I've been to see an integrator who runs deliveries for a housing association whose blocks have stairs but no lifts. He needs a stair-climbing delivery robot that brings meals and parcels from the street to the flat door, and would take 40 a year. He adds his own fleet software and services the machines in a cellar with hand tools. A battery change should take five minutes.

**The site.** The flights have 170 mm risers and 280 mm treads, indoors, in terrazzo whose edges mustn't chip. A few older blocks reach 35 degrees. The robot must turn round on landings 1.2 m deep and pass doors 750 mm clear. A flight of 16 steps may take half a minute. Between the blocks it goes at 5 km/h, in rain and over kerbs.

**The load.** It carries 20 kg in a closed, locked bay that takes a 400 x 300 x 270 mm crate. Soup travels in it, so the bay's floor must stay within 10 degrees of level, front to back, on the stairs too.

**The machine.** The mass is 60 kg without load, so that two caretakers can carry it out of a stairwell. His chargers are 48 V, and he wants five hours on a charge.

**Safety.** It needs an emergency stop to ISO 13850. If the power fails on a flight it must stay where it is, yet a caretaker must be able to push a dead one away.

**Money.** He'll sign if we can build it for 15,000 euros each, with no more than 25,000 euros of tooling for the whole product. We build special machines in small lots, with two fitters, so nothing should need a third pair of hands or a large mould.

The designer's answer:

The stairs set most of the numbers. A flight of 170 by 280 mm rises at 31.3 degrees, and one step measures 328 mm along the slope. My groups add up to an estimated 68 kg, over the 60 asked, so I size with 88 kg loaded, or 863 N. The slope pulls back with 863 × sin 31.3° = 448 N. Most of the weight then rests on the lower axle, by my estimate 380 N on each wheel.

**A riser higher than the axle**

Tracks would climb, but they must always lie on two nosings, which takes 656 mm of contact. Their cleats bite the terrazzo, and each turn on a landing drags that length sideways. Rigid wheels of 320 mm fail outright: the 170 mm riser stands 10 mm higher than their axle. At 480 mm they might climb, but with a 560 mm wheelbase the corners sweep 1.22 m, too much for the landing.

So I use 320 mm wheels that change shape. The tyre is polyurethane of 95 Shore A, 40 mm wide, with a 5 mm rim on 18 curved spokes of 7 mm. The rim should fold round a nosing by some 60 mm and hook onto the tread. I keep the inner hub disc down to 184 mm, which leaves 160 − 92 = 68 mm for the fold, or 52 mm under a rim peg, where the fold ends early. Six webbing ties per wheel stop the rim winding up, and go slack when it folds.

The wheelbase is 560 mm. At 656 mm, two whole steps, both axles would meet their nosings together, and a turn would leave only 18 mm at each end of the landing. At 560 mm the corners sweep 1.085 m and leave 57 mm. The price is less reserve against tipping.

It steers by driving its two sides at different speeds, which saves a steering mechanism. The lamp-end axle rocks 6 degrees each way, 297 × sin 6° = 31 mm at each wheel, so that all four keep contact on uneven ground. Its 20 mm pin runs in two 6004 bearings 96 mm apart. With both wheels at peak torque, one bearing carries 2 × 64 / 0.096 + 380 = 1.7 kN, against a static rating of about 5 kN.

**One motor module, five times**

Each wheel has a 1.25 N m motor and a 25 to 1 planetary gearhead, which gives 29 N m rated. The gearhead limits the peak to 64 N m. The slope alone asks 448 × 0.16 / 4 = 18 N m. Lifting over a nosing asks an estimated 37 to 48 N m, and up to 62 in motion. The average heating load comes out at the rating, so there's no thermal reserve on long flights. Nor do 62 of 64 N m leave room for a wrong estimate. Both must be measured, and motor and gearhead enlarged if they fall short.

The wheel hangs on its own stub shaft in two 6005 bearings, not on the gearhead. With the wheel's middle 47 mm beyond the outer bearing and the bearings 19 mm apart, the outer one carries 380 × 66 / 19 = 1.3 kN. The wheel's weight thus misses the gears, though the torque of a blow still reaches them.

Each motor has a 2.5 N m spring-applied brake, 62.5 N m at the wheel. The lower two alone hold 2 × 62.5 / 0.16 = 781 N, against 495 N of slope pull at 35 degrees.

**Keeping the soup level**

The robot climbs tail first and descends lamp end first, so the box only ever tilts one way, from 0 to 40 degrees. Box, door and load weigh about 38.5 kg and turn about a pivot above the far axle with some 85 N m.

A motor on the pivot would take every kerb shock through its gears. A screw actuator at the box's lug, 335 mm from the pivot, would have to run at 0.26 m/s to level at 45 degrees a second. I choose a 260 mm crank and an 85 mm rod, in a slot along the middle of the chassis. The fifth motor module drives it through a 160 to 1 strain wave reducer. Held level, the loaded box asks about 66 N m of the crank. I allow up to 78, for moments when it tips toward the door, and 9 more for speeding up, which is exactly the reducer's 87 N m rating. With the box fully lowered, the crank lies on a stiff pad, so kerbs and leaning people load the frame and not the gears.

**Plates, skins and forty a year**

The frame is laser-cut 6061 plate: 6 mm sides and 10 mm cross plates, located by dowels and screwed. A welded frame would need straightening and then boring on a large machine. The two rocker ends are 6 mm S355, because the overhung wheel bends them where they're screwed on.

An injection mould for one side of the box would use up the tooling money, so the large skins are 3 mm ABS, vacuum-formed and routed, or laser-cut and bent hot, then painted. That asks for draft and rounded corners. The tyre does get a mould: 160 a year come from one two-part tool, and the spokes draw along the axle. Shafts and housings are turned; making five motor modules alike gives lots of 200 a year.

**Power, leads and the door**

A 48 V, 20 Ah pack lies at the tail, the uphill end, and slides out after two screws. Fuses, contactor and power board hang in a sealed box over a hatch in the belly. Each of the board's nine plugs is coded to fit only its own socket, as a swapped lead might disable the emergency stop. The five servo drives sit on the side plates, which carry off their heat. One 9 mm bundle enters the box close to the pivot's axis, with a free loop between two clips.

The door hangs from its top edge. A worm gear motor gives 3.5 N m against about 2.5 N m of door weight, and a slip clutch set to 5 N m limits the drive's push at the lower edge to about 14 N. On the latch's claw the gasket's 25 N pull some 15 mm off the axis at most, which takes about 0.4 N m of the motor's 1.

**Putting it together**

The fitters build the motor modules and spindles on the bench. The frame then goes up round the levelling drive: bulkhead, tail, battery tray, sides, rocker, nose plate, rails and belly. The lamp-end cover follows, then the finished box on its two pivot pins, the far covers, the wheels and the battery. For service, the fuses face the belly hatch, and each wheel comes off from outside.

**Against the hand-over note**

- Volume: the processes suit 40 a year; only the tyre needs a hard mould.
- Landing and doors: met at the 560 mm wheelbase, with 1.085 m swept when it turns about its middle, and 648 mm over the wheel discs. The longer wheelbase that the 35 degree flights need puts the landing in doubt: at 620 mm the corners sweep √(940² + 634²) = 1134 mm and leave 33 mm at each end, so that turn must be tried.
- 5 km/h: met by gearing. 96 rpm gives 5.8 km/h, and still 5.2 on a tyre flattened by 15 mm.
- 16 steps: 16 × 0.328 + 0.62 = 5.9 m, until both axles are over, takes 20 s up at 0.3 m/s, and 27 s down at 0.22. To be tested, as is climbing itself.
- 35 degree flights: missed with a load. The box levels to 40, but the tipping reserve there is only about 5 degrees, and a loaded robot may topple on such flights. On all others, 0.3 m/s up and 0.22 m/s down is the limit and the load belongs at the back of the bay. The box, with its pivot and crank, must move toward the tail as far as the wheels reach, and the wheelbase grow to 620 mm at most, short of the 656 where both axles climb at once. The lightened robot must then pass a tilt test at 46 degrees with its load at the door.
- Level within 10 degrees: to be tested. The chassis may rear to about 46 degrees for a moment, 6 beyond the levelling range. High kerbs too must be climbed tail first, because the box can't level the other way.
- Crate: met lengthwise, with 438 mm of depth, 312 of height above the mat, and about 340 across, between the door drive and the door camera's hanging lead.
- Locked bay: the latch's worm gear locks itself; how hard a pull the door withstands is to be tested.
- 20 kg: to be tested. With the load at the middle of the bay or further back, the levelling drive may just reach its rating, with no margin. Each 100 mm nearer the door adds 20 N m at the pivot and takes the drive over its rating. The reducer must grow, or a stop in the bay keep heavy loads back.
- 60 kg: missed, at an estimated 68. Plates, skins and drives must lose at least 8 kg, and whatever the longer wheelbase adds. Taking out the 4.8 kg battery before a carry still leaves 63. The frame also needs carrying handles.
- 48 V: the pack has it, but he must be asked whether his chargers' end voltage and plug suit lithium-ion.
- Five hours: to be tested. 960 Wh allows 192 W on average.
- Battery change: two screws and a plug-in dock; to be timed.
- Hand tools: met for battery, wheels and covers, which hex keys release.
- Emergency stop: the drives ramp down, then relays cut their power after 0.7 s and let the brakes close. To be tested against ISO 13850. The only button sits 260 mm above the floor, where the standard asks for 0.6 to 1.7 m, and in a white cup. A higher one on yellow must replace it.
- Power failure: to be tested. The brakes hold the slope's pull, and a wheel caught on a nosing may ask 48 of its brake's 62.5 N m. A 2 N m brake, with 50 at the wheel, would have only 4% to spare there; this one has 30%. But with gear friction a gearhead sees 62.5 / 0.93 = 67 N m before the brake slips, over its 64, so its maker must allow that for emergencies or it must grow. But brakes that close suddenly may tip a loaded robot. Going down at 0.22 m/s leaves (0.22 / 0.3)² = 54% of the energy; cutting the power on a loaded robot, held by a rope, must show whether that is little enough. A key switch frees the wheels, with outside 24 V if the pack is dead; a tilt switch on the power board blocks this beyond 12 degrees, as a freed robot would run down a flight. One axle a 170 mm step higher already tilts it by nearly 18, and still by nearly 16 at a wheelbase of 620 mm. On a flight, a dead robot must thus be carried.
- Rain, kerbs and terrazzo: seals, rest pad and soft tyres are there for them; to be tested.
- Cost and tooling: not costed, which must be done before release. Formed skins, flat plates and the repeated motor module serve them.
- Two fitters: to be tried, with the 18.5 kg box propped while its pivot pins go in.
- Fleet software: the computer has LTE and Wi-Fi; what else his software needs is to be asked.

Two weak spots must go, as grip on wet steps and guarding are both missed. The smooth tread will probably stall on wet steps, and may on polished dry ones. It needs a softer, grooved surface, tested on wet terrazzo. Its compound, its bond to the rim and the depth of groove that a folding 5 mm rim can bear must be worked out. The crank slot and the closing gap under the box are unguarded. A bellows between box and deck must cover both. Its folds must be worked out, so that they follow the box through 40 degrees and keep clear of crank and rod.

The rest stays open too. An off-centre load can lay the body onto a rocker buffer, so the bay needs side guides, set by a sum of how far off it may lie. The ties have no eyelets and must get them, or their holes may tear. The tyre compound must be set on the first wheels, so that 380 N flatten them by 23 to 30 mm.

**Still open**

- The model that follows doesn't yet have the longer wheelbase with the box moved toward the tail, the saving of 8 kg, the softer, grooved tread, the bellows, the higher stop button, the handles, the eyelets, the side guides, or the larger reducer or load stop.
- All of them hold up its release.

design.py (build123d, millimetres) builds the pieces and their assembly, and ends with product, the parts list, where each made piece names the folder of its shop programs. Its other words: bodies: what moves as one, the first standing still; joins: how the copies of a body hold; joints: a tree, each at 0 in the pose drawn; stops: copies that meet at the end of a range; loops: pins that close a linkage; couples: gears, screws, belts and cables; rolls: how it runs on the floor; cables: drawn only; order: each copy with the way it comes from, and how far; show: about six seconds of the product at work; along: threaded on before the wire is fixed; bends: pressed aside as the other moves; carries: the load of its use; yearly: how many are made in a year; spec: the ratings, loads, sizes and flows of such a product; drives: what moves each axis; tools: tool points with their payload; unit: two parts of one bought reducer or screw; tolerances: datums, sizes and fits that matter, by piece. Part 1 of 5:

FILE: design.py
"""Stair-climbing delivery robot: four soft wheels, a rocking axle, and a cargo box that a crank keeps level.

The floor is the pitch line of the flight. The chassis stands on it, lamp end toward -y, and the box is raised by
the flight's slope. Chassis sizes count from the lamp-end axle, with x toward the far axle and y to the left;
box sizes count in the same way from the box's pivot, with the box level.
"""

import math
from collections import defaultdict
from functools import cache

from build123d import *


# Axes
WHEELBASE = 560
WHEEL_D, WHEEL_W, WHEEL_Y = 320, 40, 297
PITCH_NOW, PITCH_MOST = 33, 40
PIVOT = (580, 143)  # the box's pivot on the chassis
CRANK_AT, CRANK_L, ROD_L = (472, 112), 260, 85
LUG_AT = (-305, 138)  # the rod's pin on the box
ROCK = 6  # swing of the lamp-end axle each way
DOOR_SWING = 100

# Screws: pitch, clearance hole, and (head diameter, head height, key) by kind
THREAD = {3: 0.5, 4: 0.7, 5: 0.8, 6: 1, 8: 1.25}
CLEAR = {3: 3.4, 4: 4.5, 5: 5.5, 6: 6.6, 8: 9}
CAP_HEAD = {3: (5.5, 3, 2.5), 4: (7, 4, 3), 5: (8.5, 5, 4), 6: (10, 6, 5), 8: (13, 8, 6)}
BUTTON_HEAD = {3: (5.7, 1.65, 2), 4: (7.6, 2.2, 2.5), 5: (9.5, 2.75, 3), 6: (10.5, 3.3, 4)}
SUNK_HEAD = {3: (6.72, 1.86, 2), 4: (8.96, 2.48, 2.5), 5: (11.2, 3.1, 3), 6: (13.44, 3.72, 4)}
LOCK_NUT = {8: (13, 6.8, 9.2)}  # across flats, hexagon, overall
CLINCH = {4: (7.9, 2, 5.4), 5: (8.7, 2, 6.4), 6: (11, 4, 8.7)}  # body, height, shank
BEARING = {6001: (12, 28, 8, 17.1), 6004: (20, 42, 12, 27), 6005: (25, 47, 12, 32)}  # bore, outside, width, inner ring
GROMMET = {12: (8, 16), 20: (15, 25)}  # bore and flange, by the hole in the panel
GLAND = {12: (15, 16.8, 22), 16: (19, 21.3, 25)}  # across flats, cap, height
GLAND_NUT, GLAND_NUT_T = {12: 17, 16: 22}, 5  # across flats, height
DOWEL, DOWEL_L, DOWEL_HOLE = 4, 14, 10  # ISO 2338, and the depth of its hole in an edge
DOWEL_SLOT = 5  # the upper dowel of each pair in the frame stands in a slot, which takes up the scatter of their distance
BUNDLE_D, P_CLIP_HIGH, P_CLIP_SCREW, P_CLIP_LEGS = 9, 6.8, 13, 1.8  # the cable to the box, and its P-clips
EDGE = 0.5  # lead-in of bores and shaft ends
PLAY = 0.04  # off a pilot
KEYWAY, KEYSEAT = 0.46, 0.6  # depths in hub and shaft, in widths of the key
SEAT = 0.01  # on a bearing's shaft, k6

# Wheel: z counts outward from the tyre's inner side
RIM_T, SPOKES, SPOKE_T, SPOKE_SWEEP, SPOKE_BOW = 5, 18, 7, 32, 11
TYRE_BORE, DISC_D, DISC_T = 106, 160, 7
SCALLOP_PCD, SCALLOP_D = 96, 38  # in the tyre's bore, between the sleeves
WHEEL_PCD, SLEEVE_D = 126, 13
PEG_PCD, PEG_D, PEG_L, PEG_BOSS, PEG_SHANK, PEG_THREAD = 300, 12, 6, 16, 7, 12
TIE_W, TIE_T, TIE_PIN, TIE_PIN_L = 13, 2, 5, 4  # the ties from rim to hub, and the shoulder of their screws
HUB_D, HUB_T, HUB_PILOT, HUB_PCD, ANCHOR_PCD, LIGHT_PCD, LIGHT_D = 184, 4, 28, 42, 166, 128, 24  # the hub disc is kept small, so that the rim has room to fold

# Spindle: z counts outward from the outer face of the plate that carries it
PLATE_T, FRAME_Y = 6, 223
SPINDLE_D, SPINDLE_L, SPINDLE_FLANGE, SPINDLE_FLANGE_T, SPINDLE_PCD = 58, 41, 84, 6, 72
SPINDLE_BEARINGS = (2, 21)
SEAL_D, SEAL_Z, SEAL_W = 30, 34, 7  # shaft seal 30 x 47 x 7
STUB_END, STUB_FACE, STUB_FLANGE_T = -1.5, WHEEL_Y - WHEEL_W / 2 - HUB_T - FRAME_Y, 7
STUB_BORE, END_CAP_W = 20, 4  # an end cap 20 x 4 shuts the way along the key, behind the shaft seal
CLIP_D, CLIP_T = 23.9, 1.2  # circlip DIN 471, 25 x 1.2
GEAR_L, GEAR_D, GEAR_PILOT, GEAR_SHAFT, GEAR_SHAFT_END, GEAR_RATIO = 78, 60, 50, 14, 28, 25
GEAR_KEY = (5, 25, 13.5)  # DIN 6885: width, length, middle

# Motor module: z counts toward the output from its mounting face
MOTOR_D, MOTOR_L, MOTOR_PCD, MOTOR_PILOT_H, TIE_HOLE = 86, 42, 77, 3, 4.5
STATOR_D, STATOR_BORE, STACK, STACK_Z, WINDING = 70, 51, 18, -31, 5
ROTOR_BORE, AIR_GAP = 40, 0.6
MOTOR_BEARINGS = (-7, -48)
SHIELD_T, SHIELD_PILOT, SHIELD_RECESS = 10, 2, (46, 12, 7)  # the recess: mean diameter, width, depth
WAVE_WASHER = (27.6, 23, 0.3, 1.4)  # outside, bore, sheet, fitted height; 3.4 high when free
SHIELD_Z, FRICTION_T = -MOTOR_L - SHIELD_T, 1.5
BRAKE_Z = SHIELD_Z - FRICTION_T
BRAKE_D, BRAKE_L, BRAKE_PCD, BRAKE_DISC, BRAKE_PLATE = 76, 32, 66, 5.5, 4
CAP_D, CAP_PLAY, CAP_LAP, CAP_END, CAP_BOSS = 90, 0.1, 9.5, 5, (28, 3)
O_RING, O_GROOVE_W, O_GROOVE_Z = (83, 2), 2.7, -47  # bore and cord; the cap squeezes it by 22 %
MOTOR_SHAFT_D, MOTOR_SHAFT_OUT, MOTOR_SHAFT_BACK = 10, 24, BRAKE_Z - 19
MOTOR_KEY, MOTOR_KEY_L, MOTOR_KEYS = 3, 10, (13, BRAKE_Z - 7)
MAGNET_D, MAGNET_T, ENCODER_D, ENCODER_L = 6, 3, 20, 9
MAGNET_SEAT, MAGNET_Z, MAGNET_GAP, HOLDER_SPIGOT = MAGNET_D + 0.05, BRAKE_Z - BRAKE_L - 1, 1.5, 5
LEAD_Z, LEAD_HOLE, PHASE_LEAD = -35.5, 8.5, 6
BRAKE_LEAD_R, BRAKE_LEAD_HOLE, BRAKE_LEAD = 26, 10.5, 4  # the hole passes the lead's plug

# Levelling drive: z counts toward the crank from the reducer's seat; strain wave unit size 25
WAVE_FLANGE, WAVE_FLANGE_T, WAVE_PCD, WAVE_D, WAVE_DEPTH = 115, 9, 102, 90, 27.5
WAVE_OUT_D, WAVE_OUT_Z, WAVE_OUT_PCD, WAVE_RATIO = 76, 21, 57, 160
WAVE_IN_D, WAVE_IN_Z, WAVE_IN_PCD, WAVE_BORE, WAVE_SHAFT = 42, -33.5, 35.5, 29, 35
BELL_D, BELL_Z, BELL_END, COUPLING_T = 114, -60, 8, 4
CRANK_T, CRANK_ROOT, CRANK_TIP, CRANK_FLOOR, CRANK_POCKET = 30, 46, 32, 11, 12
CRANK_RECESS, CRANK_RELIEF = WAVE_OUT_D - 9, (WAVE_SHAFT + 3, 3)
CRANK_DOWELS, CRANK_DOWEL_IN, CRANK_DOWEL_OUT = (15, 165), 5, 4  # unevenly spaced, so that the crank goes on in one way
DIAMOND_D, DIAMOND_LAND, DIAMOND_W = 3.96, 1, 3  # head of the crank's second pin, which takes up 0.08 of their distance each way
DIAMOND_SHANK = DOWEL + 0.02  # p6, tight in the crank's reamed hole
REST_R, REST_H, SEAT_T, SEAT_LEG, SEAT_SCREWS, NOTCH_Y, NOTCH_Z = 95, 12, 20, 14, (74, 88), 24, 96  # the crank's rest in the middle bulkhead's notch
LIFT_Y = CRANK_T / 2 + WAVE_OUT_Z
BUSH_BORE, BUSH_D, BUSH_L, BUSH_FLANGE = 12, 14, 15, 20  # flanged bush 12 x 14 x 15
LINK_T, LINK_W, LINK_HOLE, LINK_GAP = 4, 24, 8.2, CRANK_T + 2.3

# Frame
CROSS_T, INNER_Y = 10, FRAME_Y - PLATE_T
NOSE_X, BULKHEAD_X, MID_X, TAIL_X = -56, 46, 370, 641
BELLY_T, FRAME_LOW, FRAME_TOP, ARCH_Z, TAIL_ENDS = 2, 22, 170, 118, (36, 148)
RAIL, RAIL_W, RAIL_Y, RAIL_ENDS = 20, 15, 168, (-60, 384)
CROSS_SCREWS = {NOSE_X: (132, 147), BULKHEAD_X: (42, 90, 140), MID_X: (42, 90, 140), TAIL_X: (60, 124)}
CROSS_DOWELS = {NOSE_X: (123, 156), BULKHEAD_X: (30, 152), MID_X: (30, 152), TAIL_X: (45, 139)}
BRACKET_SCREWS, BRACKET_DOWELS = {MID_X: (44, 62, 80), TAIL_X: (72, 90, 108)}, {MID_X: (33, 92), TAIL_X: (60, 120)}
BUNDLE_HOLE_AT, BUNDLE_CLIP_AT = (20, 46), (570, 50)  # in the middle bulkhead, and on the lift bracket
BELLY_SCREW_Y, SKID_Y, SKID = 80, 180, (20, 8)  # the skids clear the top nosing of a 180 riser by 19
CUP_D, CUP_L, CUP_FLANGE, CUP_FLANGE_T, CUP_PCD, CUP_LIP = 50, 13, 70, 4, 60, 36  # bearing cup of rocker and box
CUP_BEARING = CUP_FLANGE_T - BEARING[6004][2]
RETAINER_D, RETAINER_T = 72, 3  # shuts the bulkhead's cup, whose bearing thus holds the rocker lengthwise both ways
BEAM_T, BEAM_LOW, BEAM_END_TOP, BEAM_TOP, BEAM_POCKET = 30, 46, 92, 113, 13
BEAM_SCREWS = [(x, z) for x in (-8, 8) for z in (57, 81)]
BEAM_DOWELS, BEAM_DOWEL, BEAM_DOWEL_L = (53, 85), 6, 16  # they carry the drive's 92 N m with 2.9 kN each
BUFFER = 30
ROCKER_PIN_END = BULKHEAD_X - CUP_BEARING
PIN_BODY, PIN_FLANGE, PIN_FLANGE_T, PIN_PCD = 25, 46, 3, 36

# Chassis covers
WALL, DECK_Z, SKIRT_Z, LAMP_SKIRT_Z, SEAM_X, SEAM = 3, 184, 33, 28, 280, 1
DECK_SEAM_X, DECK_SEAM_DEPTH = 12, 0.6  # the fine seams of the lamp-end deck are grooves in one cover
COVER_R, NOSE_R, COVER_DRAFT = 16, 28, 1.2
NOSE_AT, NOSE_LEAN, NOSE_LOW = (-80, 100), 10, -126
SPACER_L, SIDE_SCREW, TAIL_SCREW_Z, TAIL_SCREW_Y = 10, (535, 147), 92, (10, 195)
TAIL_WINDOW = (20, 49, 180, 135)  # to the battery on the right, to the service panel on the left
DECK_SCREWS = (-15, 38, 160)
SLOT_X, SLOT_STEP, SLOT_NARROW, SLOT_WIDE, SLOT_LIP = 48, 120, 35, 42, 20
RECESS_X, RECESS_Y, RECESS_Z = 498, 224, 150
LAMP_ARCH = [(-44, -30), (-32, 168, 14), (70, 168, 6), (97, 135, 6), (104, LAMP_SKIRT_Z)]
ARCH_LIP, ARCH_COLLAR = 6, (60, 100, 110, 163)
FAR_ARCH = [(447, SKIRT_Z - 10), (447, 72, 10), (485, 116, 10), (612, 116, 10), (632, SKIRT_Z - 10)]
NOTCH_TOP, NOTCH_NARROW, NOTCH_WIDE, NOTCH_LIP = -65, 70, 84, 8
TONGUE_Y, TONGUE_Z, STRIP, STRIP_SCREW_Y = 60, -40, (108, 12, 3), 42  # what shows in the notch
STOP_AT, STOP_WELL, STOP_DEPTH = (-175, 0), 56, 14
BAR_AT, BAR, BAR_BACK, BAR_ROOM, BAR_SCREW, BAR_BOARD_SCREW, BAR_PLUG = 8, (244, 24), 11, 5, (112, 38), 127, 90
TOOL_R = 4  # inside corners that the router leaves

# Chassis electrics
BATTERY, BATTERY_AT, BATTERY_EARS, BATTERY_FLANGE = (250, 130, 80), (-100, 52), 143, 4  # it slides out of the tail
TRAY_T, TRAY_LIP, TRAY_FOOT, TRAY_SCREWS = 2, 18, (60, 15), [(BATTERY_AT[0] + y, 43) for y in (-20, 20)]
DOCK_AT, DOCK, DOCK_HOLES, DOCK_PINS = (-58, 68), (40, 28), 56, 26
SERVO, SERVO_HOLES, SOCKET_PITCH, SOCKET_H = (80, 56, 24), (92, 44), (26, 16), 4
SERVO_AT, CHOPPER_AT = {"lamp": (125, 55), "far": (300, 55), "third": (215, 122)}, (205, 142)
SERVICE_AT, SERVICE, SERVICE_WINDOW, SERVICE_SCREWS, PANEL_THREAD = (104, TAIL_SCREW_Z), (110, 84, 2), (84, 70), 98, 16
SERVICE_PARTS = {"Charging socket": (82, 74), "Main switch": (82, 110), "Rescue socket": (126, 74), "Release switch": (126, 110)}

# Power box: it stands over a hatch in the belly, and its parts hang from its roof
CASE, CASE_X, CASE_WALL, CASE_R, CASE_BOSS = (244, 184, 100), 213, 2.5, 8, (11, 8)
CASE_RIM, CASE_LEDGE, LID_GASKET, LID_GROOVE, LID_T, LID_EDGE = (-5, 3), 7, (4, 3), 2, 1.5, 16
LID_SCREWS = [(CASE_X + sx * x, sy * y) for x, y in ((CASE[0] / 2 + 10, 44), (42, CASE[1] / 2 + 10)) for sx in (-1, 1) for sy in (-1, 1)]
BLOCK_Y, BUS_X, CONTACTOR_X, FUSE_X, BLOCK_HOLES = -45, 132, 213, 287, 60
BLOCK_H, CONTACTOR_D, CONTACTOR_H, TERMINAL_H = 22, 40, 50, 5
CONTACTOR_WAYS = {"in": (11, 0), "out": (-11, 0)}
FUSE_WAYS = {"in": (12, 0), "out": (-13, 0), "converter": (0, -7), "precharge": (0, 7)}
BUS_WAYS = {"plus": (19.5, 0), "minus": (19.5, -14), "lamp right": (-19.5, -14), "far right": (6.5, -14), "precharge": (-19.5, 0),
            "lamp left": (-19.5, 14), "crank": (-6.5, 14), "chopper": (6.5, 14), "far left": (19.5, 14)}
POWER_BOARD, POWER_AT = (160, 100, 1.6), (200, 35)
POWER_PLUGS = {"supply": (48, 38), "box": (66, 15), "contactor": (13, 38), "drives": (15, -29), "stop": (-60, 17), "bar": (-60, 41),
               "precharge": (-28, 41), "rescue": (62, -35), "release": (66, -11)}
# Glands: the way that each faces, its place along the wall, its height, and its cable's diameter
GLANDS = {"lamp left": ((0, 1), 112.5, 42, 7), "crank": ((0, 1), 189, 62, 7), "drives": ((0, 1), 215, 84, 5), "chopper": ((0, 1), 278, 42, 7), "far left": ((0, 1), 304, 42, 7),
          "lamp right": ((0, -1), 112.5, 42, 7), "far right": ((0, -1), 138.5, 42, 7), "supply": ((0, -1), 248, 76, 6), "converter": ((0, -1), FUSE_X, 70, 4),
          "stop": ((-1, 0), 18, 84, 5), "bar": ((-1, 0), -6, 84, 4),
          "plus": ((1, 0), BLOCK_Y, 59, 8), "minus": ((1, 0), BLOCK_Y - DOCK_PINS, 59, 8), "box": ((1, 0), *BUNDLE_HOLE_AT, BUNDLE_D), "rescue": ((1, 0), 70, 52, 5), "release": ((1, 0), 70, 78, 4)}
VENT, VENT_AT = (12, 17, 7.5), (60, 55)  # membrane vent: thread, across flats, height; in the wall toward the lamp end
BOARD_EDGE, BOARD_LIFT, BOARD_R = 5, 8, 2

# Box skin
BOX_Y, BOX_LOW, ROOF_Z, BOX_END, BOX_SEAM, BOX_R = 288, 124, 566, 70, -469, 35
FACE_AT, FACE_LEAN = (-514, 162), 4  # the door's face at its lower edge
BEZEL_N, BEZEL_TAPER, BEZEL_DROP, BEZEL_R, CHIN = -15, 13, 5, 5, (-474, 127)
OPENING_Y, OPENING = 212, (10.5, 338)
LENS_IN, LENS_OUT, LENS_LOW, LENS_UNDER, LENS_TOP, LENS_T, LENS_R = 235, 274, 14, 362, 398, 20, 12
LENS_LED, LENS_SCREW_Y, LENS_SCREWS, LENS_TOP_SCREW = 17, 242, (60, 180, 300), (120, 369)
LED_TRACK, LED_TRACK_DEPTH, LUG_POCKET_N = 12, 5, -0.5
LINE, LINE_W = [(-398, 551), (-357, 345), (28, 345)], 10
PANEL_SCREWS, PANEL_SCREW_Z, SKIRT_SCREWS, SKIRT_SCREW_Z = (-450, -207), 505, (-444, 20), 151
SEAL_LAP, SEAL_T, SEAL_SUNK = 7, 1.5, 0.8  # T-section in the seams: its lap under each skin, and its stem below their outside
SEAL_BEAD = (2, 0.4)  # width, and how far the skin presses it back
SONAR_Y, SONAR_PAIR, SONAR_D, SONAR_HOLE_D, SONAR_NOSE = 215, 38, 15.8, 16, 10
SONAR_DIP = 12  # below level; the chassis's nose lies 31 degrees below
KEEL_Y, KEEL_DRAFT, KEEL_R, KEEL_POST = 212, 3, 6, 40
KEEL = [(-441, 144), (-62, 40), (-58, 19), (-14, 19), (43, 75)]
TUNNEL, TUNNEL_Y = (-356, -80), 45
LIDAR_X, LIDAR_D, LIDAR_TIERS, LIDAR_PCD = -195, 85, (12, 26, 18), 62
PEDESTAL_D, PEDESTAL_TOP, PEDESTAL_H, PEDESTAL_PCD = 200, 164, 86, 170
PEDESTAL_FOAM, PEDESTAL_GAP = (186, 3), 2  # bore and thickness of the gasket, and the gap that it closes
MAST_LEAD_HOLE = 6.5
MAST_X, MAST_D, MAST_L, BEACON_D, BEACON_L = -16, 8, 152, 30, 62

# Door: x across, y up its face, z outward
DOOR_Y, DOOR_H, DOOR_T, DOOR_R, DOOR_SKIN = 233, 358, 12, 20, 3.5
HINGE = (DOOR_H - DOOR_T / 2, -DOOR_T / 2)
GROOVES, GROOVE_L, GROOVE_W, GROOVE_DEPTH = (92, 179, 267), 330, 2, 1
SCOOPS, SCOOP_H, SCOOP_ANGLE = (250, 280), 21, 15
CAMERA, CAMERA_AT, CAMERA_HOLES, STRAP_HOLES = (130, 26, 26), 37, 90, 176
LEVER_R, LEVER_ANGLE, DOOR_LINK_L, DOOR_LINK_DROP = 60, -138, 110, 8  # parallelogram of the door drive
LEVER_Y, ARM_T, DOOR_LINK_T, DOOR_LINK_EYE = 202, 8, 5, 6.05
HINGE_PIN, HINGE_PIN_L, HINGE_PIN_IN = 5, 30, 18
LUG_Y, LUG_T, LUG_SCREWS, ARM_SCREWS = 239.8, 12, (330, 341), (284, 329)
HINGE_EYE, HINGE_SEAT = HINGE_PIN + 0.05, HINGE_PIN - 0.05  # it runs in the lug and is driven into the door
GASKET_W, GASKET_T, GASKET_GROOVE, GASKET_LOW, GASKET_LAND = 6, 8, 2.4, 5.5, 2
CAMERA_SEAL, STRAP_BACK = 5, -CAMERA[2] - 1
LIMITER_D, LIMITER_SEAT, LIMITER_Z, LIMITER_END = 25, 14, 2, 24  # z counts from the motor's face

# Worm gear motors: case, shaft to the case's end, motor (d, length), shaft (d, length, flat), bush (d, height), thread, its depth, holes
DOOR_WORM = ((58, 40, 33), 18, (31.5, 52), (8, 15, 3), (13, 1), 4, 6, [(x, y) for x in (-35, 13) for y in (-15, 15)])
LATCH_WORM = ((46, 32, 25), 14.5, (24.4, 31), (6, 14, 2.5), (10, 0.8), 3, 5, [(x, y) for x in (-25, 8) for y in (-9, 9)])
WORM_HOLES, LATCH_HOLES = DOOR_WORM[-1], LATCH_WORM[-1]

# Latch: a claw on an upright axis behind the sill, whose face stops on dead centre
LATCH_X, LATCH_SWING, CLAW_Z, CLAW_T, CLAW_BOSS, CLAW_SCREW_Z = -452, 60, 176, 10, 12, 4
CLAW_HUB, CLAW_FACE, CLAW_W, CLAW_TIP, CLAW_ARM = 10, 25, 8, 15, 9
CLAW_TAIL, CLAW_STOP = (28, 29), 14  # the tail's reach and angle; how far behind the axis it meets its pin
SENSOR, SENSOR_HOLES, SENSOR_GAP, SHUT_SENSOR_Y, SENSOR_LEAD = (28, 16, 12), [(16, -5), (16, 5)], 2, -52, 40
STRIKER_Y, STRIKER_SCREWS, STRIKER_FOOT, STRIKER_BAR, STRIKER_NOSE = 19, 152, 5, 8.5, 4

# Box structure and electrics
FLOOR_Z, FLOOR_T, FLOOR_FRONT, FLOOR_LEG = 172, 3, -490, 34
UNDER_Z = FLOOR_Z - FLOOR_T
CHEEK_Y, CHEEK_R, CHEEK_SCREWS = 184, 38, (-300, -200, -100, -20)
LIFT_BAR, LIFT_BAR_X, LIFT_BAR_SCREWS, LUG_SCREW = (15, 25), -340, (-110, -30, 30, 110), 16
BAY_Y, BAY_T, BAY_END, BAY_LEG, ROOF_POST = 213.5, 1.5, -45, 26, 30
CEILING_Z = ROOF_Z - WALL - ROOF_POST - BAY_T
BAY_SCREW_Y, BAY_FOOT_SCREWS = 231, (-450, -320, -190, -70)
TOP_RIVETS, END_RIVETS = (-450, -270, -90), (210, 350, 490)
ROOF_POSTS = [(x, y) for x in (-440, -100) for y in (-190, 190)]
ROOF_PROPS = [(LIDAR_X + x, y) for x, y in ((-97, 0), (97, 0), (0, -97), (0, 97))]  # under the pedestal's rim
ROOF_SCREW_Y, CABLE_HOLE = 180, 24
KEEL_SCREWS = [(x, s * y) for x, y in ((-400, 260), (-200, 260), (30, 246)) for s in (-1, 1)]
BUNDLE_AT, BUNDLE_CLIP_Z, SONAR_HOLE = (BAY_END + BAY_T + P_CLIP_HIGH, 0), 225, (-440, 258)
BUNDLE_HOLE, LEAD_HOLE_AT, SENSOR_HOLE_AT = (-34, BUNDLE_AT[1]), (-30, -70), (-30, -46)
COMPUTER, COMPUTER_AT, COMPUTER_HOLES = (110, 110, 56), (100, 380), 90
CONTROL_BOARD, CONTROL_AT = (140, 100, 1.6), (-100, 380)
CONTROL_PLUGS = {"chassis": (-14, -38), "pitch": (14, -38), "left sonar": (42, -38), "right sonar": (-44, -38), "computer": (58, 0), "red": (-58, 12),
                 "door": (46, 38), "latch": (32, -3), "left line": (22, 38), "mast": (0, 38), "right line": (-30, 38), "shut": (44, -25), "locked": (58, -25)}
ANTENNA, ANTENNA_AT = (80, 20), (-400, 140)  # on the hood, which is its ground plane, under the plastic roof
PITCH_LEAD_Y, DOOR_LEAD, XH_PITCH = 150, (-385, -150), 2.5
SPEAKER_AT, SPEAKER_HOLES = (-18, 256), 32
EYE_Z, MAT_T = 215, 15

UP = (Align.CENTER, Align.CENTER, Align.MIN)
DOWN = (Align.CENTER, Align.CENTER, Align.MAX)
SIDES = (-1, 1)


def sin(angle):
    return math.sin(math.radians(angle))


def cos(angle):
    return math.cos(math.radians(angle))


def tan(angle):
    return math.tan(math.radians(angle))


def polar(radius, angle):
    return Vector(radius * cos(angle), radius * sin(angle))


def facing(point, way, x_dir=None):
    """A place whose z points the given way."""
    return Location(Plane(point, x_dir=x_dir, z_dir=way))


def ring(pcd, count, z=0, start=0, flip=False):
    """Places on a bolt circle."""
    return [Pos(polar(pcd / 2, start + k * 360 / count)) * Pos(0, 0, z) * Rot(180 * flip, 0, 0) for k in range(count)]


def corners(across, along):
    return [(sx * across / 2, sy * along / 2) for sx in SIDES for sy in SIDES]


def drilled(d, depth):
    Cylinder(d / 2, depth, align=DOWN, mode=Mode.SUBTRACT)


def tapped(size, depth):
    """A blind thread, with three pitches of drilled hole under it."""
    drilled(size, depth)
    drilled(size - THREAD[size], depth + 3 * THREAD[size])


def countersunk(size, depth):
    drilled(CLEAR[size], depth)
    head = SUNK_HEAD[size][0] / 2
    Cone(CLEAR[size] / 2, head, head - CLEAR[size] / 2, align=DOWN, mode=Mode.SUBTRACT)


def eased(points):
    """A turned profile (r, z); a third number chamfers that corner."""
    out = []
    for k, (r, z, *cut) in enumerate(points):
        here = Vector(r, z)
        ends = [here + (Vector(*p[:2]) - here).normalized() * cut[0] for p in (points[k - 1], points[(k + 1) % len(points)])] if cut else [here]
        out += [(p.X, p.Y) for p in ends]
    return out


def turn(profile):
    """Revolves a profile about z, in the part that is being built."""
    revolve(Plane.XZ * outline(eased(profile)).face(), Axis.Z)


def outline(points, radius=0):
    """A polygon; a third number, or radius, rounds a corner."""
    flat = [p[:2] for p in points]
    turns_left = sum(a[0] * b[1] - a[1] * b[0] for a, b in zip(flat, flat[1:] + flat[:1])) > 0
    with BuildSketch() as shape:
        Polygon(*(flat if turns_left else flat[::-1]), align=None)
        for x, y, *own in points:
            if r := own[0] if own else radius:
                fillet(shape.vertices().sort_by_distance((x, y, 0))[0], r)
    return shape.sketch


def window(x0, y0, x1, y1, radius=12):
    return outline([(x0, y0), (x1, y0), (x1, y1), (x0, y1)], radius)


def both_sides(half):
    """A symmetric outline from its half at +x."""
    return half + [(-p[0], *p[1:]) for p in reversed(half)]


def prism(shape, plane, start, end):
    """An outline on a plane, drawn out from start to end along the plane's normal."""
    return extrude(plane.offset(start) * shape, end - start, dir=plane.z_dir, mode=Mode.PRIVATE)


def folded(path, thickness, radius):
    """Section of a bent strip: the metal lies to the left of the path; radius is inside each bend."""
    points = [Vector(*p) for p in path]
    ways = [(b - a).normalized() for a, b in zip(points, points[1:])]
    lefts = [Vector(-w.Y, w.X) for w in ways]
    near, far = [(*path[0], 0)], [(*tuple(points[0] + lefts[0] * thickness)[:2], 0)]
    for p, before, after in zip(points[1:], lefts, lefts[1:]):
        q = p + (before + after) * (thickness / (1 + before.dot(after)))
        inward = before.cross(after).Z > 0
        near.append((p.X, p.Y, radius + thickness * inward))
        far.append((q.X, q.Y, radius + thickness * (not inward)))
    return outline(near + [(*path[-1], 0), (*tuple(points[-1] + lefts[-1] * thickness)[:2], 0)] + far[::-1])


def flange(a, b, thickness, height):
    """Folded up from the edge a to b of a web on z = 0, which lies to the left of that edge."""
    along = (Vector(*b) - Vector(*a)).normalized()
    section = folded([(-1, 0), (2 * thickness, 0), (2 * thickness, height)], thickness, thickness)
    plane = Plane(Vector(*b), x_dir=(along.Y, -along.X, 0), z_dir=-along)
    return prism(section, plane, 0, (Vector(*b) - Vector(*a)).length)


def lug_at(pitch):
    x, z = LUG_AT
    return Vector(PIVOT[0] + x * cos(pitch) + z * sin(pitch), PIVOT[1] - x * sin(pitch) + z * cos(pitch))


def crank_angle(pitch):
    """The crank's angle from +x at which the four-bar holds the box at that pitch."""
    span = lug_at(pitch) - Vector(*CRANK_AT)
    spread = math.acos((CRANK_L**2 + span.length**2 - ROD_L**2) / (2 * CRANK_L * span.length))
    return math.degrees(math.atan2(span.Y, span.X) + spread)


NOSE = Plane((NOSE_AT[0], 0, NOSE_AT[1]), x_dir=(0, -1, 0), z_dir=(-cos(NOSE_LEAN), 0, -sin(NOSE_LEAN)))
FACE = Plane((FACE_AT[0], 0, FACE_AT[1]), x_dir=(0, -1, 0), z_dir=(-cos(FACE_LEAN), 0, -sin(FACE_LEAN)))


def on(plane, x, y, z=0):
    """A point of a plane, as (x, z) in the side view."""
    p = plane.from_local_coords((x, y, z))
    return p.X, p.Z


CHIN_TOP = Vector(*on(FACE, 0, -2, BEZEL_N))
CHIN_MID = (CHIN_TOP + Vector(*CHIN)) / 2
ARM_PIN = (HINGE[0] + LEVER_R * sin(LEVER_ANGLE), HINGE[1] + LEVER_R * cos(LEVER_ANGLE))
LINK_RUN = (-DOOR_LINK_L * sin(DOOR_LINK_DROP), -DOOR_LINK_L * cos(DOOR_LINK_DROP))
WORM_AT = on(FACE, 0, HINGE[0] + LINK_RUN[0], HINGE[1] + LINK_RUN[1])
RAIL_Z = DECK_Z - WALL - RAIL
SPACER_GAP = 0.1  # a flat spacer meets a drafted wall at its edge


# ---------------------------------------------------------------- standard parts


@cache
def make_cap_screw(size, length):
    d, high, key = CAP_HEAD[size]
    with BuildPart() as screw:
        turn([(0, -length), (size / 2, -length, 0.1 * size), (size / 2, 0), (d / 2, 0), (d / 2, high, 0.1 * size), (0, high)])
        with BuildSketch(Plane.XY.offset(high)):
            RegularPolygon(key / 2, 6, major_radius=False)
        extrude(amount=-0.55 * high, mode=Mode.SUBTRACT)
    return screw.part


@cache
def make_button_screw(size, length):
    d, high, key = BUTTON_HEAD[size]
    with BuildPart() as screw:
        turn([(0, -length), (size / 2, -length, 0.1 * size), (size / 2, 0), (d / 2, 0), (d / 2, 0.15 * high), (0.43 * d, 0.55 * high), (0.22 * d, high), (0, high)])
        with BuildSketch(Plane.XY.offset(high)):
            RegularPolygon(key / 2, 6, major_radius=False)
        extrude(amount=-0.6 * high, mode=Mode.SUBTRACT)
    return screw.part


@cache
def make_sunk_screw(size, length):
    d, high, key = SUNK_HEAD[size]
    with BuildPart() as screw:
        turn([(0, -length), (size / 2, -length, 0.1 * size), (size / 2, -high), (d / 2, 0), (0, 0)])
        with BuildSketch():
            RegularPolygon(key / 2, 6, major_radius=False)
        extrude(amount=-0.6 * high, mode=Mode.SUBTRACT)
    return screw.part


@cache
def make_shoulder_screw():
    with BuildPart() as screw:  # 6 x 6, M5
        turn([(0, -13), (2.5, -13, 0.5), (2.5, -6), (2.985, -6), (2.985, 0), (5, 0), (5, 4.5, 0.4), (0, 4.5)])
        with BuildSketch(Plane.XY.offset(4.5)):
            RegularPolygon(1.5, 6, major_radius=False)
        extrude(amount=-2.5, mode=Mode.SUBTRACT)
    return screw.part


@cache
def make_tie_screw():
    head = 3
    with BuildPart() as screw:  # its shoulder stands on z = 0
        turn([(0, -HUB_T), (2, -HUB_T, 0.4), (2, 0), (TIE_PIN / 2, 0), (TIE_PIN / 2, TIE_PIN_L), (4.5, TIE_PIN_L), (4.5, TIE_PIN_L + head, 0.4), (0, TIE_PIN_L + head)])
        with BuildSketch(Plane.XY.offset(TIE_PIN_L + head)):
            RegularPolygon(1.5, 6, major_radius=False)
        extrude(amount=-2.2, mode=Mode.SUBTRACT)
    return screw.part


@cache
def make_rim_screw():
    with BuildPart() as screw:  # a button head with a flange
        turn([(0, -10), (2, -10, 0.4), (2, 0), (4.7, 0), (4.7, 0.8), (3.6, 0.8), (3, 1.6), (1.7, 2.2), (0, 2.2)])
        with BuildSketch(Plane.XY.offset(2.2)):
            RegularPolygon(1.25, 6, major_radius=False)
        extrude(amount=-1.3, mode=Mode.SUBTRACT)
    return screw.part


@cache
def make_dowel(d, length):
    with BuildPart() as dowel:
        Cylinder(d / 2, length, align=UP)
        chamfer(dowel.edges().filter_by(GeomType.CIRCLE), 0.1 * d)
    return dowel.part


@cache
def make_diamond_pin():
    with BuildPart() as pin:  # its head stands on z = 0, and is relieved along x
        with BuildSketch():
            add(outline(both_sides([(DIAMOND_LAND / 2, -DIAMOND_D / 2), (DIAMOND_W / 2, 0), (DIAMOND_LAND / 2, DIAMOND_D / 2)])))
        extrude(amount=CRANK_DOWEL_OUT)
        add(make_dowel(DIAMOND_D, DOWEL_L), mode=Mode.INTERSECT)
        turn([(0, CRANK_DOWEL_OUT), (DIAMOND_SHANK / 2, CRANK_DOWEL_OUT), (DIAMOND_SHANK / 2, DOWEL_L, EDGE), (0, DOWEL_L)])
    return pin.part


@cache
def make_o_ring(bore, cord):
    with BuildPart() as seal:
        Torus((bore + cord) / 2, cord / 2)
    return seal.part


def gland_size(cable):
    return 12 if cable < 7 else 16


@cache
def make_gland(cable):
    size = gland_size(cable)
    flats, cap, high = GLAND[size]
    with BuildPart() as gland:  # drawn tight on its cable; z = 0 is the wall's outside
        turn([(cable / 2, -8), (size / 2, -8, EDGE), (size / 2, 5.5), (cap / 2, 5.5), (cap / 2, high - 5), (size / 2, high), (cable / 2, high)])
        with BuildSketch():
            RegularPolygon(flats / 2, 6, major_radius=False)
            Circle(cable / 2, mode=Mode.SUBTRACT)
        extrude(amount=3.5)
    return gland.part


@cache
def make_gland_nut(size):
    with BuildPart() as nut:  # z = 0 is the wall's inside
        with BuildSketch():
            RegularPolygon(GLAND_NUT[size] / 2, 6, major_radius=False)
            Circle(size / 2, mode=Mode.SUBTRACT)
        extrude(amount=-GLAND_NUT_T)
    return nut.part


@cache
def make_vent():
    size, flats, high = VENT
    with BuildPart() as vent:  # z = 0 is the wall's outside; air passes a membrane under its hood
        turn([(3.5, -8), (size / 2, -8, EDGE), (size / 2, 4.5), (flats / 2, 4.5), (flats / 2, high, 1), (0, high), (0, 4.5), (3.5, 4.5)])
        with BuildSketch():
            RegularPolygon(flats / 2, 6, major_radius=False)
            Circle(size / 2, mode=Mode.SUBTRACT)
        extrude(amount=3.5)
    return vent.part


@cache
def make_set_screw(size, length):
    with BuildPart() as screw:
        turn([(0, -length), (size / 2, -length, 0.15 * size), (size / 2, 0), (0, 0)])
        with BuildSketch():
            RegularPolygon(size / 4, 6, major_radius=False)
        extrude(amount=-0.4 * size, mode=Mode.SUBTRACT)
    return screw.part


@cache
def make_lock_nut(size):
    flats, high, overall = LOCK_NUT[size]
    with BuildPart() as nut:
        with BuildSketch():
            RegularPolygon(flats / 2, 6, major_radius=False)
        extrude(amount=high)
        Cylinder(0.46 * flats, overall, align=UP)
        Hole(size / 2)
    return nut.part


@cache
def make_clinch_nut(size):
    d, high, shank = CLINCH[size]
    with BuildPart() as nut:
        turn([(size / 2, -0.9), (shank / 2, -0.9), (shank / 2, 0), (d / 2, 0), (d / 2, high), (size / 2, high)])
    return nut.part


@cache
def make_tube(outside, bore, length):
    with BuildPart() as tube:
        Cylinder(outside / 2, length, align=UP)
        if bore:
            Hole(bore / 2)
    return tube.part


@cache
def make_post(size, length, stud=0):
    with BuildPart() as post:  # hexagon standoff on z = 0, tapped in both ends or with a stud below
        with BuildSketch():
            RegularPolygon((size + 3) / 2, 6, major_radius=False)
        extrude(amount=length)
        with Locations(Pos(0, 0, length)):
            drilled(size, min(10, length - 3))
        if stud:
            Cylinder(size / 2, stud, align=DOWN)
        else:
            Cylinder(size / 2, 10, align=UP, mode=Mode.SUBTRACT)
    return post.part


@cache
def make_rivet():
    grip = 2 * BAY_T
    with BuildPart() as rivet:
        turn([(0, -grip - 2.4), (2.2, -grip - 1.8), (3.5, -grip), (2, -grip), (2, 0), (3.5, 0), (2.2, 1.8), (0, 2.4)])
    return rivet.part


@cache
def make_inner_ring(number):
    bore, _, wide, land = BEARING[number]
    with BuildPart() as race:
        turn([(bore / 2, 0, EDGE), (land / 2, 0), (land / 2, wide), (bore / 2, wide, EDGE)])
    return race.part


@cache
def make_outer_ring(number):
    _, outside, wide, land = BEARING[number]
    r, seal = land / 2 + 0.05, outside / 2 - 2.5
    with BuildPart() as race:
        turn([(r, 0.3), (seal, 0.3), (seal, 0), (outside / 2, 0, EDGE), (outside / 2, wide, EDGE), (seal, wide), (seal, wide - 0.3), (r, wide - 0.3)])
    return race.part


@cache
def make_key(wide, length):
    with BuildPart() as key:  # form A, lying along z, its bottom on x = 0
        with BuildSketch(Plane.YZ):
            SlotOverall(length, wide, rotation=90)
        extrude(amount=wide)
    return key.part


def keyseat(shaft, wide, length, z):
    """The place of a key in its shaft."""
    return Pos(shaft / 2 - KEYSEAT * wide, 0, z)


def keyway(shaft, wide, start, end):
    """Cuts a hub's keyway, at +x."""
    with Locations((0, 0, start)):
        Box(shaft / 2 + KEYWAY * wide, wide, end - start, align=(Align.MIN, Align.CENTER, Align.MIN), mode=Mode.SUBTRACT)


@cache
def make_circlip():
    with BuildPart() as clip:
        with BuildSketch():
            with Locations((-0.5, 0)):
                Circle(CLIP_D / 2 + 2.5)
            with Locations((CLIP_D / 2 + 1.9, 3), (CLIP_D / 2 + 1.9, -3)):
                Circle(2.3)
                Circle(1, mode=Mode.SUBTRACT)
            Circle(CLIP_D / 2, mode=Mode.SUBTRACT)
            with Locations((CLIP_D / 2, 0)):
                Rectangle(12, 1.6, mode=Mode.SUBTRACT)
        extrude(amount=CLIP_T)
    return clip.part


@cache
def make_shaft_seal():
    r, outer = SEAL_D / 2, BEARING[6005][1] / 2
    with BuildPart() as seal:
        turn([(r + 0.6, 0), (r + 2.5, 0), (r + 2.5, 5), (outer - 1.5, 5), (outer - 1.5, 0), (outer, 0, EDGE), (outer, SEAL_W), (r + 0.6, SEAL_W), (r + 0.6, 2.5), (r, 1.8), (r, 1.2)])
    return seal.part


@cache
def make_end_cap():
    r, wall = STUB_BORE / 2, 1.5
    with BuildPart() as cap:  # rubber on a steel cup; z = 0 is its shut face
        turn([(0, -wall), (r - wall, -wall), (r - wall, -END_CAP_W), (r, -END_CAP_W, EDGE), (r, 0), (0, 0)])
    return cap.part


@cache
def make_bush():
    with BuildPart() as bush:  # its flange stands on z = 0
        turn([(BUSH_BORE / 2, 1 - BUSH_L), (BUSH_D / 2, 1 - BUSH_L, 0.3), (BUSH_D / 2, 0), (BUSH_FLANGE / 2, 0), (BUSH_FLANGE / 2, 1), (BUSH_BORE / 2, 1)])
    return bush.part


@cache
def make_lead_sleeve(hole, bore, wall):
    with BuildPart() as sleeve:  # its collar lies on z = 0
        turn([(bore / 2, -wall), (hole / 2, -wall, 0.3), (hole / 2, 0), (hole / 2 + 1.5, 0), (hole / 2 + 1.5, 2, 0.8), (bore / 2, 2, 0.3)])
    return sleeve.part


@cache
def make_grommet(hole, wall, cable=None):
    bore, rim = (cable or GROMMET[hole][0]) / 2, GROMMET[hole][1] / 2
    with BuildPart() as grommet:  # the panel reaches down from z = 0; the cone leads it in and snaps out behind
        turn([(bore, -wall - 2.5), (hole / 2 - 0.5, -wall - 2.5), (hole / 2 + 1, -wall), (hole / 2, -wall), (hole / 2, 0), (rim, 0), (rim, 2, 0.8), (bore, 2, 0.4)])
    return grommet.part


@cache
def make_p_clip():
    with BuildPart() as clip:  # stands on z = 0, with the cable along y
        with BuildSketch(Plane.XZ):
            add(window(0, 0, P_CLIP_SCREW + 6, P_CLIP_LEGS, 0))
            with Locations((0, P_CLIP_HIGH)):
                Circle(P_CLIP_HIGH - 0.01)
                Circle(BUNDLE_D / 2, mode=Mode.SUBTRACT)
        extrude(amount=6, both=True)
        fillet(clip.edges().filter_by(Axis.Z).group_by(Axis.X)[-1], 4.8)
        with Locations((P_CLIP_SCREW, 0, P_CLIP_LEGS)):
            drilled(5.3, P_CLIP_LEGS)
    return clip.part


@cache
def make_wave_washer():
    outside, bore, sheet, high = WAVE_WASHER
    wave = (high - sheet) / 2
    rims = [Edge.make_spline([polar(d / 2, a) + (0, 0, wave + wave * cos(3 * a)) for a in range(0, 360, 10)], periodic=True) for d in (bore, outside)]
    with BuildPart() as washer:
        extrude(Face.make_surface_from_curves(*rims), sheet, dir=(0, 0, 1))
    return washer.part


@cache
def make_panel_nut(flats):
    with BuildPart() as nut:  # z = 0 is the panel's front
        with BuildSketch(Plane.XY.offset(-SERVICE[2])):
            RegularPolygon(flats / 2, 6, major_radius=False)
            Circle(PANEL_THREAD / 2 + 0.04, mode=Mode.SUBTRACT)
        extrude(amount=-3)
    return nut.part


@cache
def make_buffer(high):
    with BuildPart() as buffer:  # its stud points down
        turn([(0, -10), (4, -10, EDGE), (4, 0), (BUFFER / 2, 0), (BUFFER / 2, high, 2), (0, high)])
    return buffer.part


@cache
def make_hinge_pin():
    with BuildPart() as pin:
        Cylinder(HINGE_PIN / 2, HINGE_PIN_L, align=UP)
        chamfer(pin.edges().filter_by(GeomType.CIRCLE), EDGE)
        with PolarLocations(HINGE_PIN / 2, 3):  # the ridges beside these grooves bite into the door
            Cylinder(0.4, HINGE_PIN_L / 2, align=UP, mode=Mode.SUBTRACT)
    return pin.part


@cache
def make_insert(size):
    with BuildPart() as insert:
        Cylinder((size + 1) / 2, 2 * size, align=DOWN)
        Hole(size / 2)
    return insert.part


# ---------------------------------------------------------------- motor module

BORE_6001, LIP_6001 = BEARING[6001][1] / 2, 11.5
MOTOR_HOUSING = [(LIP_6001, MOTOR_PILOT_H), (GEAR_PILOT / 2 - PLAY / 2, MOTOR_PILOT_H, EDGE), (GEAR_PILOT / 2 - PLAY / 2, 0), (MOTOR_D / 2, 0, EDGE), (MOTOR_D / 2, -MOTOR_L, EDGE),
                 (STATOR_D / 2 + 0.025, -MOTOR_L, EDGE), (STATOR_D / 2 + 0.025, STACK_Z + STACK), (STATOR_D / 2 - 1.1, STACK_Z + STACK), (STATOR_D / 2 - 1.1, MOTOR_BEARINGS[0]),
                 (BORE_6001, MOTOR_BEARINGS[0], EDGE), (BORE_6001, MOTOR_BEARINGS[0] + 8), (LIP_6001, MOTOR_BEARINGS[0] + 8)]
WASHER_Z = MOTOR_BEARINGS[1] - WAVE_WASHER[3]
END_SHIELD = [(LIP_6001, SHIELD_Z), (MOTOR_D / 2, SHIELD_Z, EDGE), (MOTOR_D / 2, -MOTOR_L, 0.3), (STATOR_D / 2, -MOTOR_L), (STATOR_D / 2, SHIELD_PILOT - MOTOR_L, EDGE),
              (BORE_6001, SHIELD_PILOT - MOTOR_L, EDGE), (BORE_6001, WASHER_Z), (LIP_6001, WASHER_Z)]
CAP_R, CAP_RIM, CAP_FLOOR = (MOTOR_D + CAP_PLAY) / 2, SHIELD_Z + CAP_LAP, BRAKE_Z - BRAKE_L
CAP_BACK = CAP_FLOOR - CAP_END
MOTOR_CAP = [(ENCODER_D / 2 + 0.025, CAP_FLOOR), (CAP_R, CAP_FLOOR), (CAP_R, CAP_RIM, 0.8), (CAP_D / 2, CAP_RIM, 0.3), (CAP_D / 2, CAP_BACK, 2), (CAP_BOSS[0] / 2, CAP_BACK),
             (CAP_BOSS[0] / 2, CAP_BACK - CAP_BOSS[1], EDGE), (ENCODER_D / 2 + 0.025, CAP_BACK - CAP_BOSS[1], EDGE)]
JOURNAL, SHAFT_R, ROTOR_R = BEARING[6001][0] / 2 + SEAT / 2, MOTOR_SHAFT_D / 2 - 0.01, ROTOR_BORE / 2 - 0.015
ROTOR_Z = STACK_Z - 2
MOTOR_SHAFT = [(0, MOTOR_SHAFT_OUT), (SHAFT_R, MOTOR_SHAFT_OUT, EDGE), (SHAFT_R, 2), (JOURNAL, 2, EDGE), (JOURNAL, MOTOR_BEARINGS[0]), (8, MOTOR_BEARINGS[0]), (8, ROTOR_Z + STACK + 6),
               (ROTOR_R + 2, ROTOR_Z + STACK + 6), (ROTOR_R + 2, ROTOR_Z + STACK + 4), (ROTOR_R, ROTOR_Z + STACK + 4), (ROTOR_R, ROTOR_Z, EDGE), (8, ROTOR_Z), (8, MOTOR_BEARINGS[1] + 8),
               (JOURNAL, MOTOR_BEARINGS[1] + 8), (JOURNAL, MOTOR_BEARINGS[1] - 2, EDGE), (SHAFT_R, MOTOR_BEARINGS[1] - 2), (SHAFT_R, MOTOR_SHAFT_BACK, EDGE), (0, MOTOR_SHAFT_BACK)]
MAGNET_HOLDER = [(0, MAGNET_Z), (SHAFT_R - 0.1, MAGNET_Z, EDGE), (SHAFT_R - 0.1, MOTOR_SHAFT_BACK), (MAGNET_D / 2, MOTOR_SHAFT_BACK), (MAGNET_D / 2, MOTOR_SHAFT_BACK + HOLDER_SPIGOT, EDGE),
                 (0, MOTOR_SHAFT_BACK + HOLDER_SPIGOT)]
MOTOR_BOLT_Z, ENCODER_Z = SHIELD_Z + 3.5, MAGNET_Z - MAGNET_GAP


@cache
def make_motor_housing():
    with BuildPart() as housing:
        turn(MOTOR_HOUSING)
        with Locations(ring(MOTOR_PCD, 4, start=45)):
            drilled(TIE_HOLE, MOTOR_L)
        with Locations(facing((MOTOR_D / 2, 0, LEAD_Z), (1, 0, 0))):
            drilled(LEAD_HOLE, 10)
    return housing.part


@cache
def make_end_shield():
    with BuildPart() as shield:  # its rim centres and seals the cap
        turn(END_SHIELD)
        mean, wide, deep = SHIELD_RECESS
        with Locations((0, 0, SHIELD_PILOT - MOTOR_L - deep)):
            add(make_tube(mean + wide, mean - wide, deep), mode=Mode.SUBTRACT)
        with Locations((0, 0, O_GROOVE_Z)):
            add(make_tube(CAP_D, O_RING[0], O_GROOVE_W), mode=Mode.SUBTRACT)
        with Locations(ring(MOTOR_PCD, 4, SHIELD_Z, 45, flip=True)):
            drilled(CLEAR[3], SHIELD_T)
            drilled(6, MOTOR_BOLT_Z - SHIELD_Z)
        with Locations(ring(BRAKE_PCD, 3, SHIELD_Z, 60, flip=True)):
            tapped(4, 7.6)
    return shield.part


@cache
def make_friction_plate():
    with BuildPart() as plate:  # the brake's disc rubs on this bare stainless face
        with BuildSketch():
            Circle(BRAKE_D / 2)
            pilot_holes(2 * LIP_6001, BRAKE_PCD, 3, CLEAR[4], start=60)
        extrude(amount=FRICTION_T)
    return plate.part


@cache
def make_motor_cap():
    with BuildPart() as cap:  # it seats on the brake alone, and slides on along the brake's lead
        turn(MOTOR_CAP)
        with Locations(ring(BRAKE_PCD, 3, CAP_FLOOR, 60)):
            drilled(CLEAR[4], CAP_END)
        with Locations((BRAKE_LEAD_R, 0, CAP_FLOOR)):
            drilled(BRAKE_LEAD_HOLE, CAP_END)
    return cap.part

@cache
def make_motor_shaft():
    with BuildPart() as shaft:
        turn(MOTOR_SHAFT)
        with Locations([keyseat(MOTOR_SHAFT_D, MOTOR_KEY, MOTOR_KEY_L, z) for z in MOTOR_KEYS]):
            add(make_key(MOTOR_KEY, MOTOR_KEY_L), mode=Mode.SUBTRACT)
        with Locations(ring(28, 6, ROTOR_Z + STACK + 6, 30)):
            drilled(8, STACK + 6)
        with Locations(Pos(0, 0, MOTOR_SHAFT_BACK) * Rot(180, 0, 0)):
            drilled(MAGNET_SEAT, HOLDER_SPIGOT + 0.5)
    return shaft.part


@cache
def make_magnet_holder():
    with BuildPart() as holder:  # aluminium, which keeps the encoder's magnet 11 away from the steel shaft
        turn(MAGNET_HOLDER)
        with Locations(Pos(0, 0, MAGNET_Z) * Rot(180, 0, 0)):
            drilled(MAGNET_SEAT, MAGNET_T)
    return holder.part


@cache
def make_stator():
    with BuildPart() as stack:
        add(make_tube(STATOR_D, STATOR_BORE, STACK))
        with PolarLocations(STATOR_BORE / 2, 18):
            Box(2.4, 1.2, STACK, align=UP, mode=Mode.SUBTRACT)  # slot mouths
    return stack.part


@cache
def make_windings():
    inner, outer = STATOR_BORE / 2 + 1.3, STATOR_D / 2 - 2
    with BuildPart() as windings:
        turn([(inner, STACK), (outer, STACK), (outer, STACK + WINDING, 1.5), (inner, STACK + WINDING, 1.5)])
        turn([(inner, 0), (outer, 0), (outer, -WINDING, 1.5), (inner, -WINDING, 1.5)])
    return windings.part


@cache
def make_hall_board():
    with BuildPart() as board:
        add(make_tube(STATOR_D - 6, STATOR_BORE + 1, 1.2))
        Box(STATOR_D, STATOR_D, 3, align=(Align.MIN, Align.CENTER, Align.CENTER), mode=Mode.SUBTRACT)
    return board.part


@cache
def make_rotor():
    with BuildPart() as rotor:
        add(make_tube(STATOR_BORE - 2 * AIR_GAP, ROTOR_BORE, STACK + 4))
        with PolarLocations(STATOR_BORE / 2 - AIR_GAP, 20):
            Box(5, 0.5, STACK + 4, align=UP, mode=Mode.SUBTRACT)  # between the magnets
    return rotor.part


@cache
def make_brake_body():
    low = BRAKE_DISC + BRAKE_PLATE + 0.15
    with BuildPart() as body:  # z counts back from the face that it rubs on
        turn([(9.5, low), (BRAKE_D / 2, low), (BRAKE_D / 2, BRAKE_L, 0.8), (9.5, BRAKE_L)])
        with Locations(ring(BRAKE_PCD, 3, start=60)):
            Cylinder(3.5, low, align=UP)
            Hole(2.15)
    return body.part


@cache
def make_brake_plate():
    with BuildPart() as plate:
        with Locations((0, 0, BRAKE_DISC)):
            add(make_tube(BRAKE_D - 1, 19, BRAKE_PLATE))
        with Locations(ring(BRAKE_PCD, 3, start=60)):
            Hole(3.7)
    return plate.part


@cache
def make_brake_disc():
    with BuildPart() as disc:
        turn([(MOTOR_SHAFT_D / 2, 0), (28.5, 0), (28.5, BRAKE_DISC), (9, BRAKE_DISC), (9, 14), (MOTOR_SHAFT_D / 2, 14)])
        keyway(MOTOR_SHAFT_D, MOTOR_KEY, 0, 14)
    return disc.part


@cache
def make_encoder():
    with BuildPart() as encoder:  # its chip looks along +z
        Cylinder(ENCODER_D / 2, ENCODER_L, align=DOWN)
        chamfer(encoder.edges().filter_by(GeomType.CIRCLE), EDGE)
    return encoder.part


# ---------------------------------------------------------------- wheel drive

GEAR_BACK = -PLATE_T - GEAR_L
BORE_6005, STUB_R = BEARING[6005][1] / 2, BEARING[6005][0] / 2 + SEAT / 2
SPINDLE_HOUSING = [(GEAR_PILOT / 2, 0.5 - PLATE_T, EDGE), (SPINDLE_D / 2 - PLAY / 2, 0.5 - PLATE_T, EDGE), (SPINDLE_D / 2 - PLAY / 2, 0), (SPINDLE_FLANGE / 2, 0, EDGE),
                   (SPINDLE_FLANGE / 2, SPINDLE_FLANGE_T, EDGE), (SPINDLE_D / 2, SPINDLE_FLANGE_T), (SPINDLE_D / 2, SPINDLE_L, 1), (BORE_6005, SPINDLE_L, EDGE), (BORE_6005, SPINDLE_BEARINGS[1]),
                   (BORE_6005 - 3, SPINDLE_BEARINGS[1]), (BORE_6005 - 3, SPINDLE_BEARINGS[0] + 12), (BORE_6005, SPINDLE_BEARINGS[0] + 12), (BORE_6005, -2.5, EDGE), (GEAR_PILOT / 2, -2.5)]
CLIP_Z = SPINDLE_BEARINGS[0] - CLIP_T
STUB_SHAFT = [(GEAR_SHAFT / 2, STUB_END, EDGE), (STUB_R, STUB_END, EDGE), (STUB_R, CLIP_Z - 0.1), (CLIP_D / 2, CLIP_Z - 0.1), (CLIP_D / 2, CLIP_Z + CLIP_T), (STUB_R, CLIP_Z + CLIP_T),
              (STUB_R, SPINDLE_BEARINGS[1] + 12), (SEAL_D / 2, SPINDLE_BEARINGS[1] + 12, EDGE), (SEAL_D / 2, STUB_FACE - STUB_FLANGE_T), (SPINDLE_D / 2, STUB_FACE - STUB_FLANGE_T, EDGE),
              (SPINDLE_D / 2, STUB_FACE, EDGE), (HUB_PILOT / 2 - PLAY / 2, STUB_FACE), (HUB_PILOT / 2 - PLAY / 2, STUB_FACE + 3, EDGE), (STUB_BORE / 2, STUB_FACE + 3, EDGE),
              (STUB_BORE / 2, GEAR_SHAFT_END + 2), (GEAR_SHAFT / 2, GEAR_SHAFT_END + 2)]


@cache
def make_gearhead_housing():
    front = -PLATE_T
    with BuildPart() as housing:
        turn([(8.8, front + 3), (GEAR_PILOT / 2 - PLAY / 2, front + 3, EDGE), (GEAR_PILOT / 2 - PLAY / 2, front), (SPINDLE_FLANGE / 2, front, 1), (SPINDLE_FLANGE / 2, front - 10, 1), (GEAR_D / 2, front - 10),
              (GEAR_D / 2, GEAR_BACK + 10), (MOTOR_D / 2, GEAR_BACK + 10, 1), (MOTOR_D / 2, GEAR_BACK, EDGE), (GEAR_PILOT / 2, GEAR_BACK, EDGE), (GEAR_PILOT / 2, GEAR_BACK + 3.5),
              (12, GEAR_BACK + 3.5), (12, GEAR_BACK + 19.7), (24, GEAR_BACK + 19.7), (24, front - 6), (8.8, front - 6)])
        with Locations(ring(SPINDLE_PCD, 4, front, 45)):
            drilled(5, 10)
        with Locations(ring(MOTOR_PCD, 4, GEAR_BACK, flip=True)):
            drilled(3, 10)
    return housing.part


@cache
def make_gearhead_output():
    wide, length, z = GEAR_KEY
    with BuildPart() as carrier:
        turn([(0, GEAR_BACK + 34), (23.7, GEAR_BACK + 34), (23.7, -PLATE_T - 6.3), (8.5, -PLATE_T - 6.3), (8.5, -2.5), (GEAR_SHAFT / 2 - 0.01, -2.5), (GEAR_SHAFT / 2 - 0.01, GEAR_SHAFT_END, EDGE), (0, GEAR_SHAFT_END)])
        with Locations(keyseat(GEAR_SHAFT, wide, length, z)):
            add(make_key(wide, length), mode=Mode.SUBTRACT)
    return carrier.part


@cache
def make_gearhead_input():
    with BuildPart() as sun:
        turn([(MOTOR_SHAFT_D / 2, GEAR_BACK + 5, EDGE), (11.7, GEAR_BACK + 5), (11.7, GEAR_BACK + 20), (23.7, GEAR_BACK + 20), (23.7, GEAR_BACK + 33.7), (0, GEAR_BACK + 33.7), (0, GEAR_BACK + 25), (MOTOR_SHAFT_D / 2, GEAR_BACK + 25)])
        keyway(MOTOR_SHAFT_D, MOTOR_KEY, GEAR_BACK + 5, GEAR_BACK + 25)
    return sun.part


@cache
def make_spindle_housing():
    with BuildPart() as housing:
        turn(SPINDLE_HOUSING)
        with Locations(ring(SPINDLE_PCD, 4, SPINDLE_FLANGE_T, 45)):
            drilled(CLEAR[5], SPINDLE_FLANGE_T)
    return housing.part


@cache
def make_stub_shaft():
    with BuildPart() as shaft:
        turn(STUB_SHAFT)
        keyway(GEAR_SHAFT, GEAR_KEY[0], STUB_END, GEAR_SHAFT_END + 2)
        with Locations(ring(HUB_PCD, 6, STUB_FACE)):
            drilled(6, STUB_FLANGE_T)
    return shaft.part


# ---------------------------------------------------------------- wheel

OUTER_DISC = [(0, DISC_T), (DISC_D / 2, DISC_T, 4), (DISC_D / 2, 0), (TYRE_BORE / 2, 0), (TYRE_BORE / 2, -2, EDGE), (TYRE_BORE / 2 - 4, -2), (TYRE_BORE / 2 - 4, 4.5), (0, 4.5)]
RIM_PEG = [(0, -PEG_L), (PEG_D / 2, -PEG_L, EDGE), (PEG_D / 2, 0, 0.3), (PEG_SHANK / 2, 0), (PEG_SHANK / 2, WHEEL_W, EDGE), (0, WHEEL_W)]
TIE_L = (PEG_PCD - ANCHOR_PCD) / 2
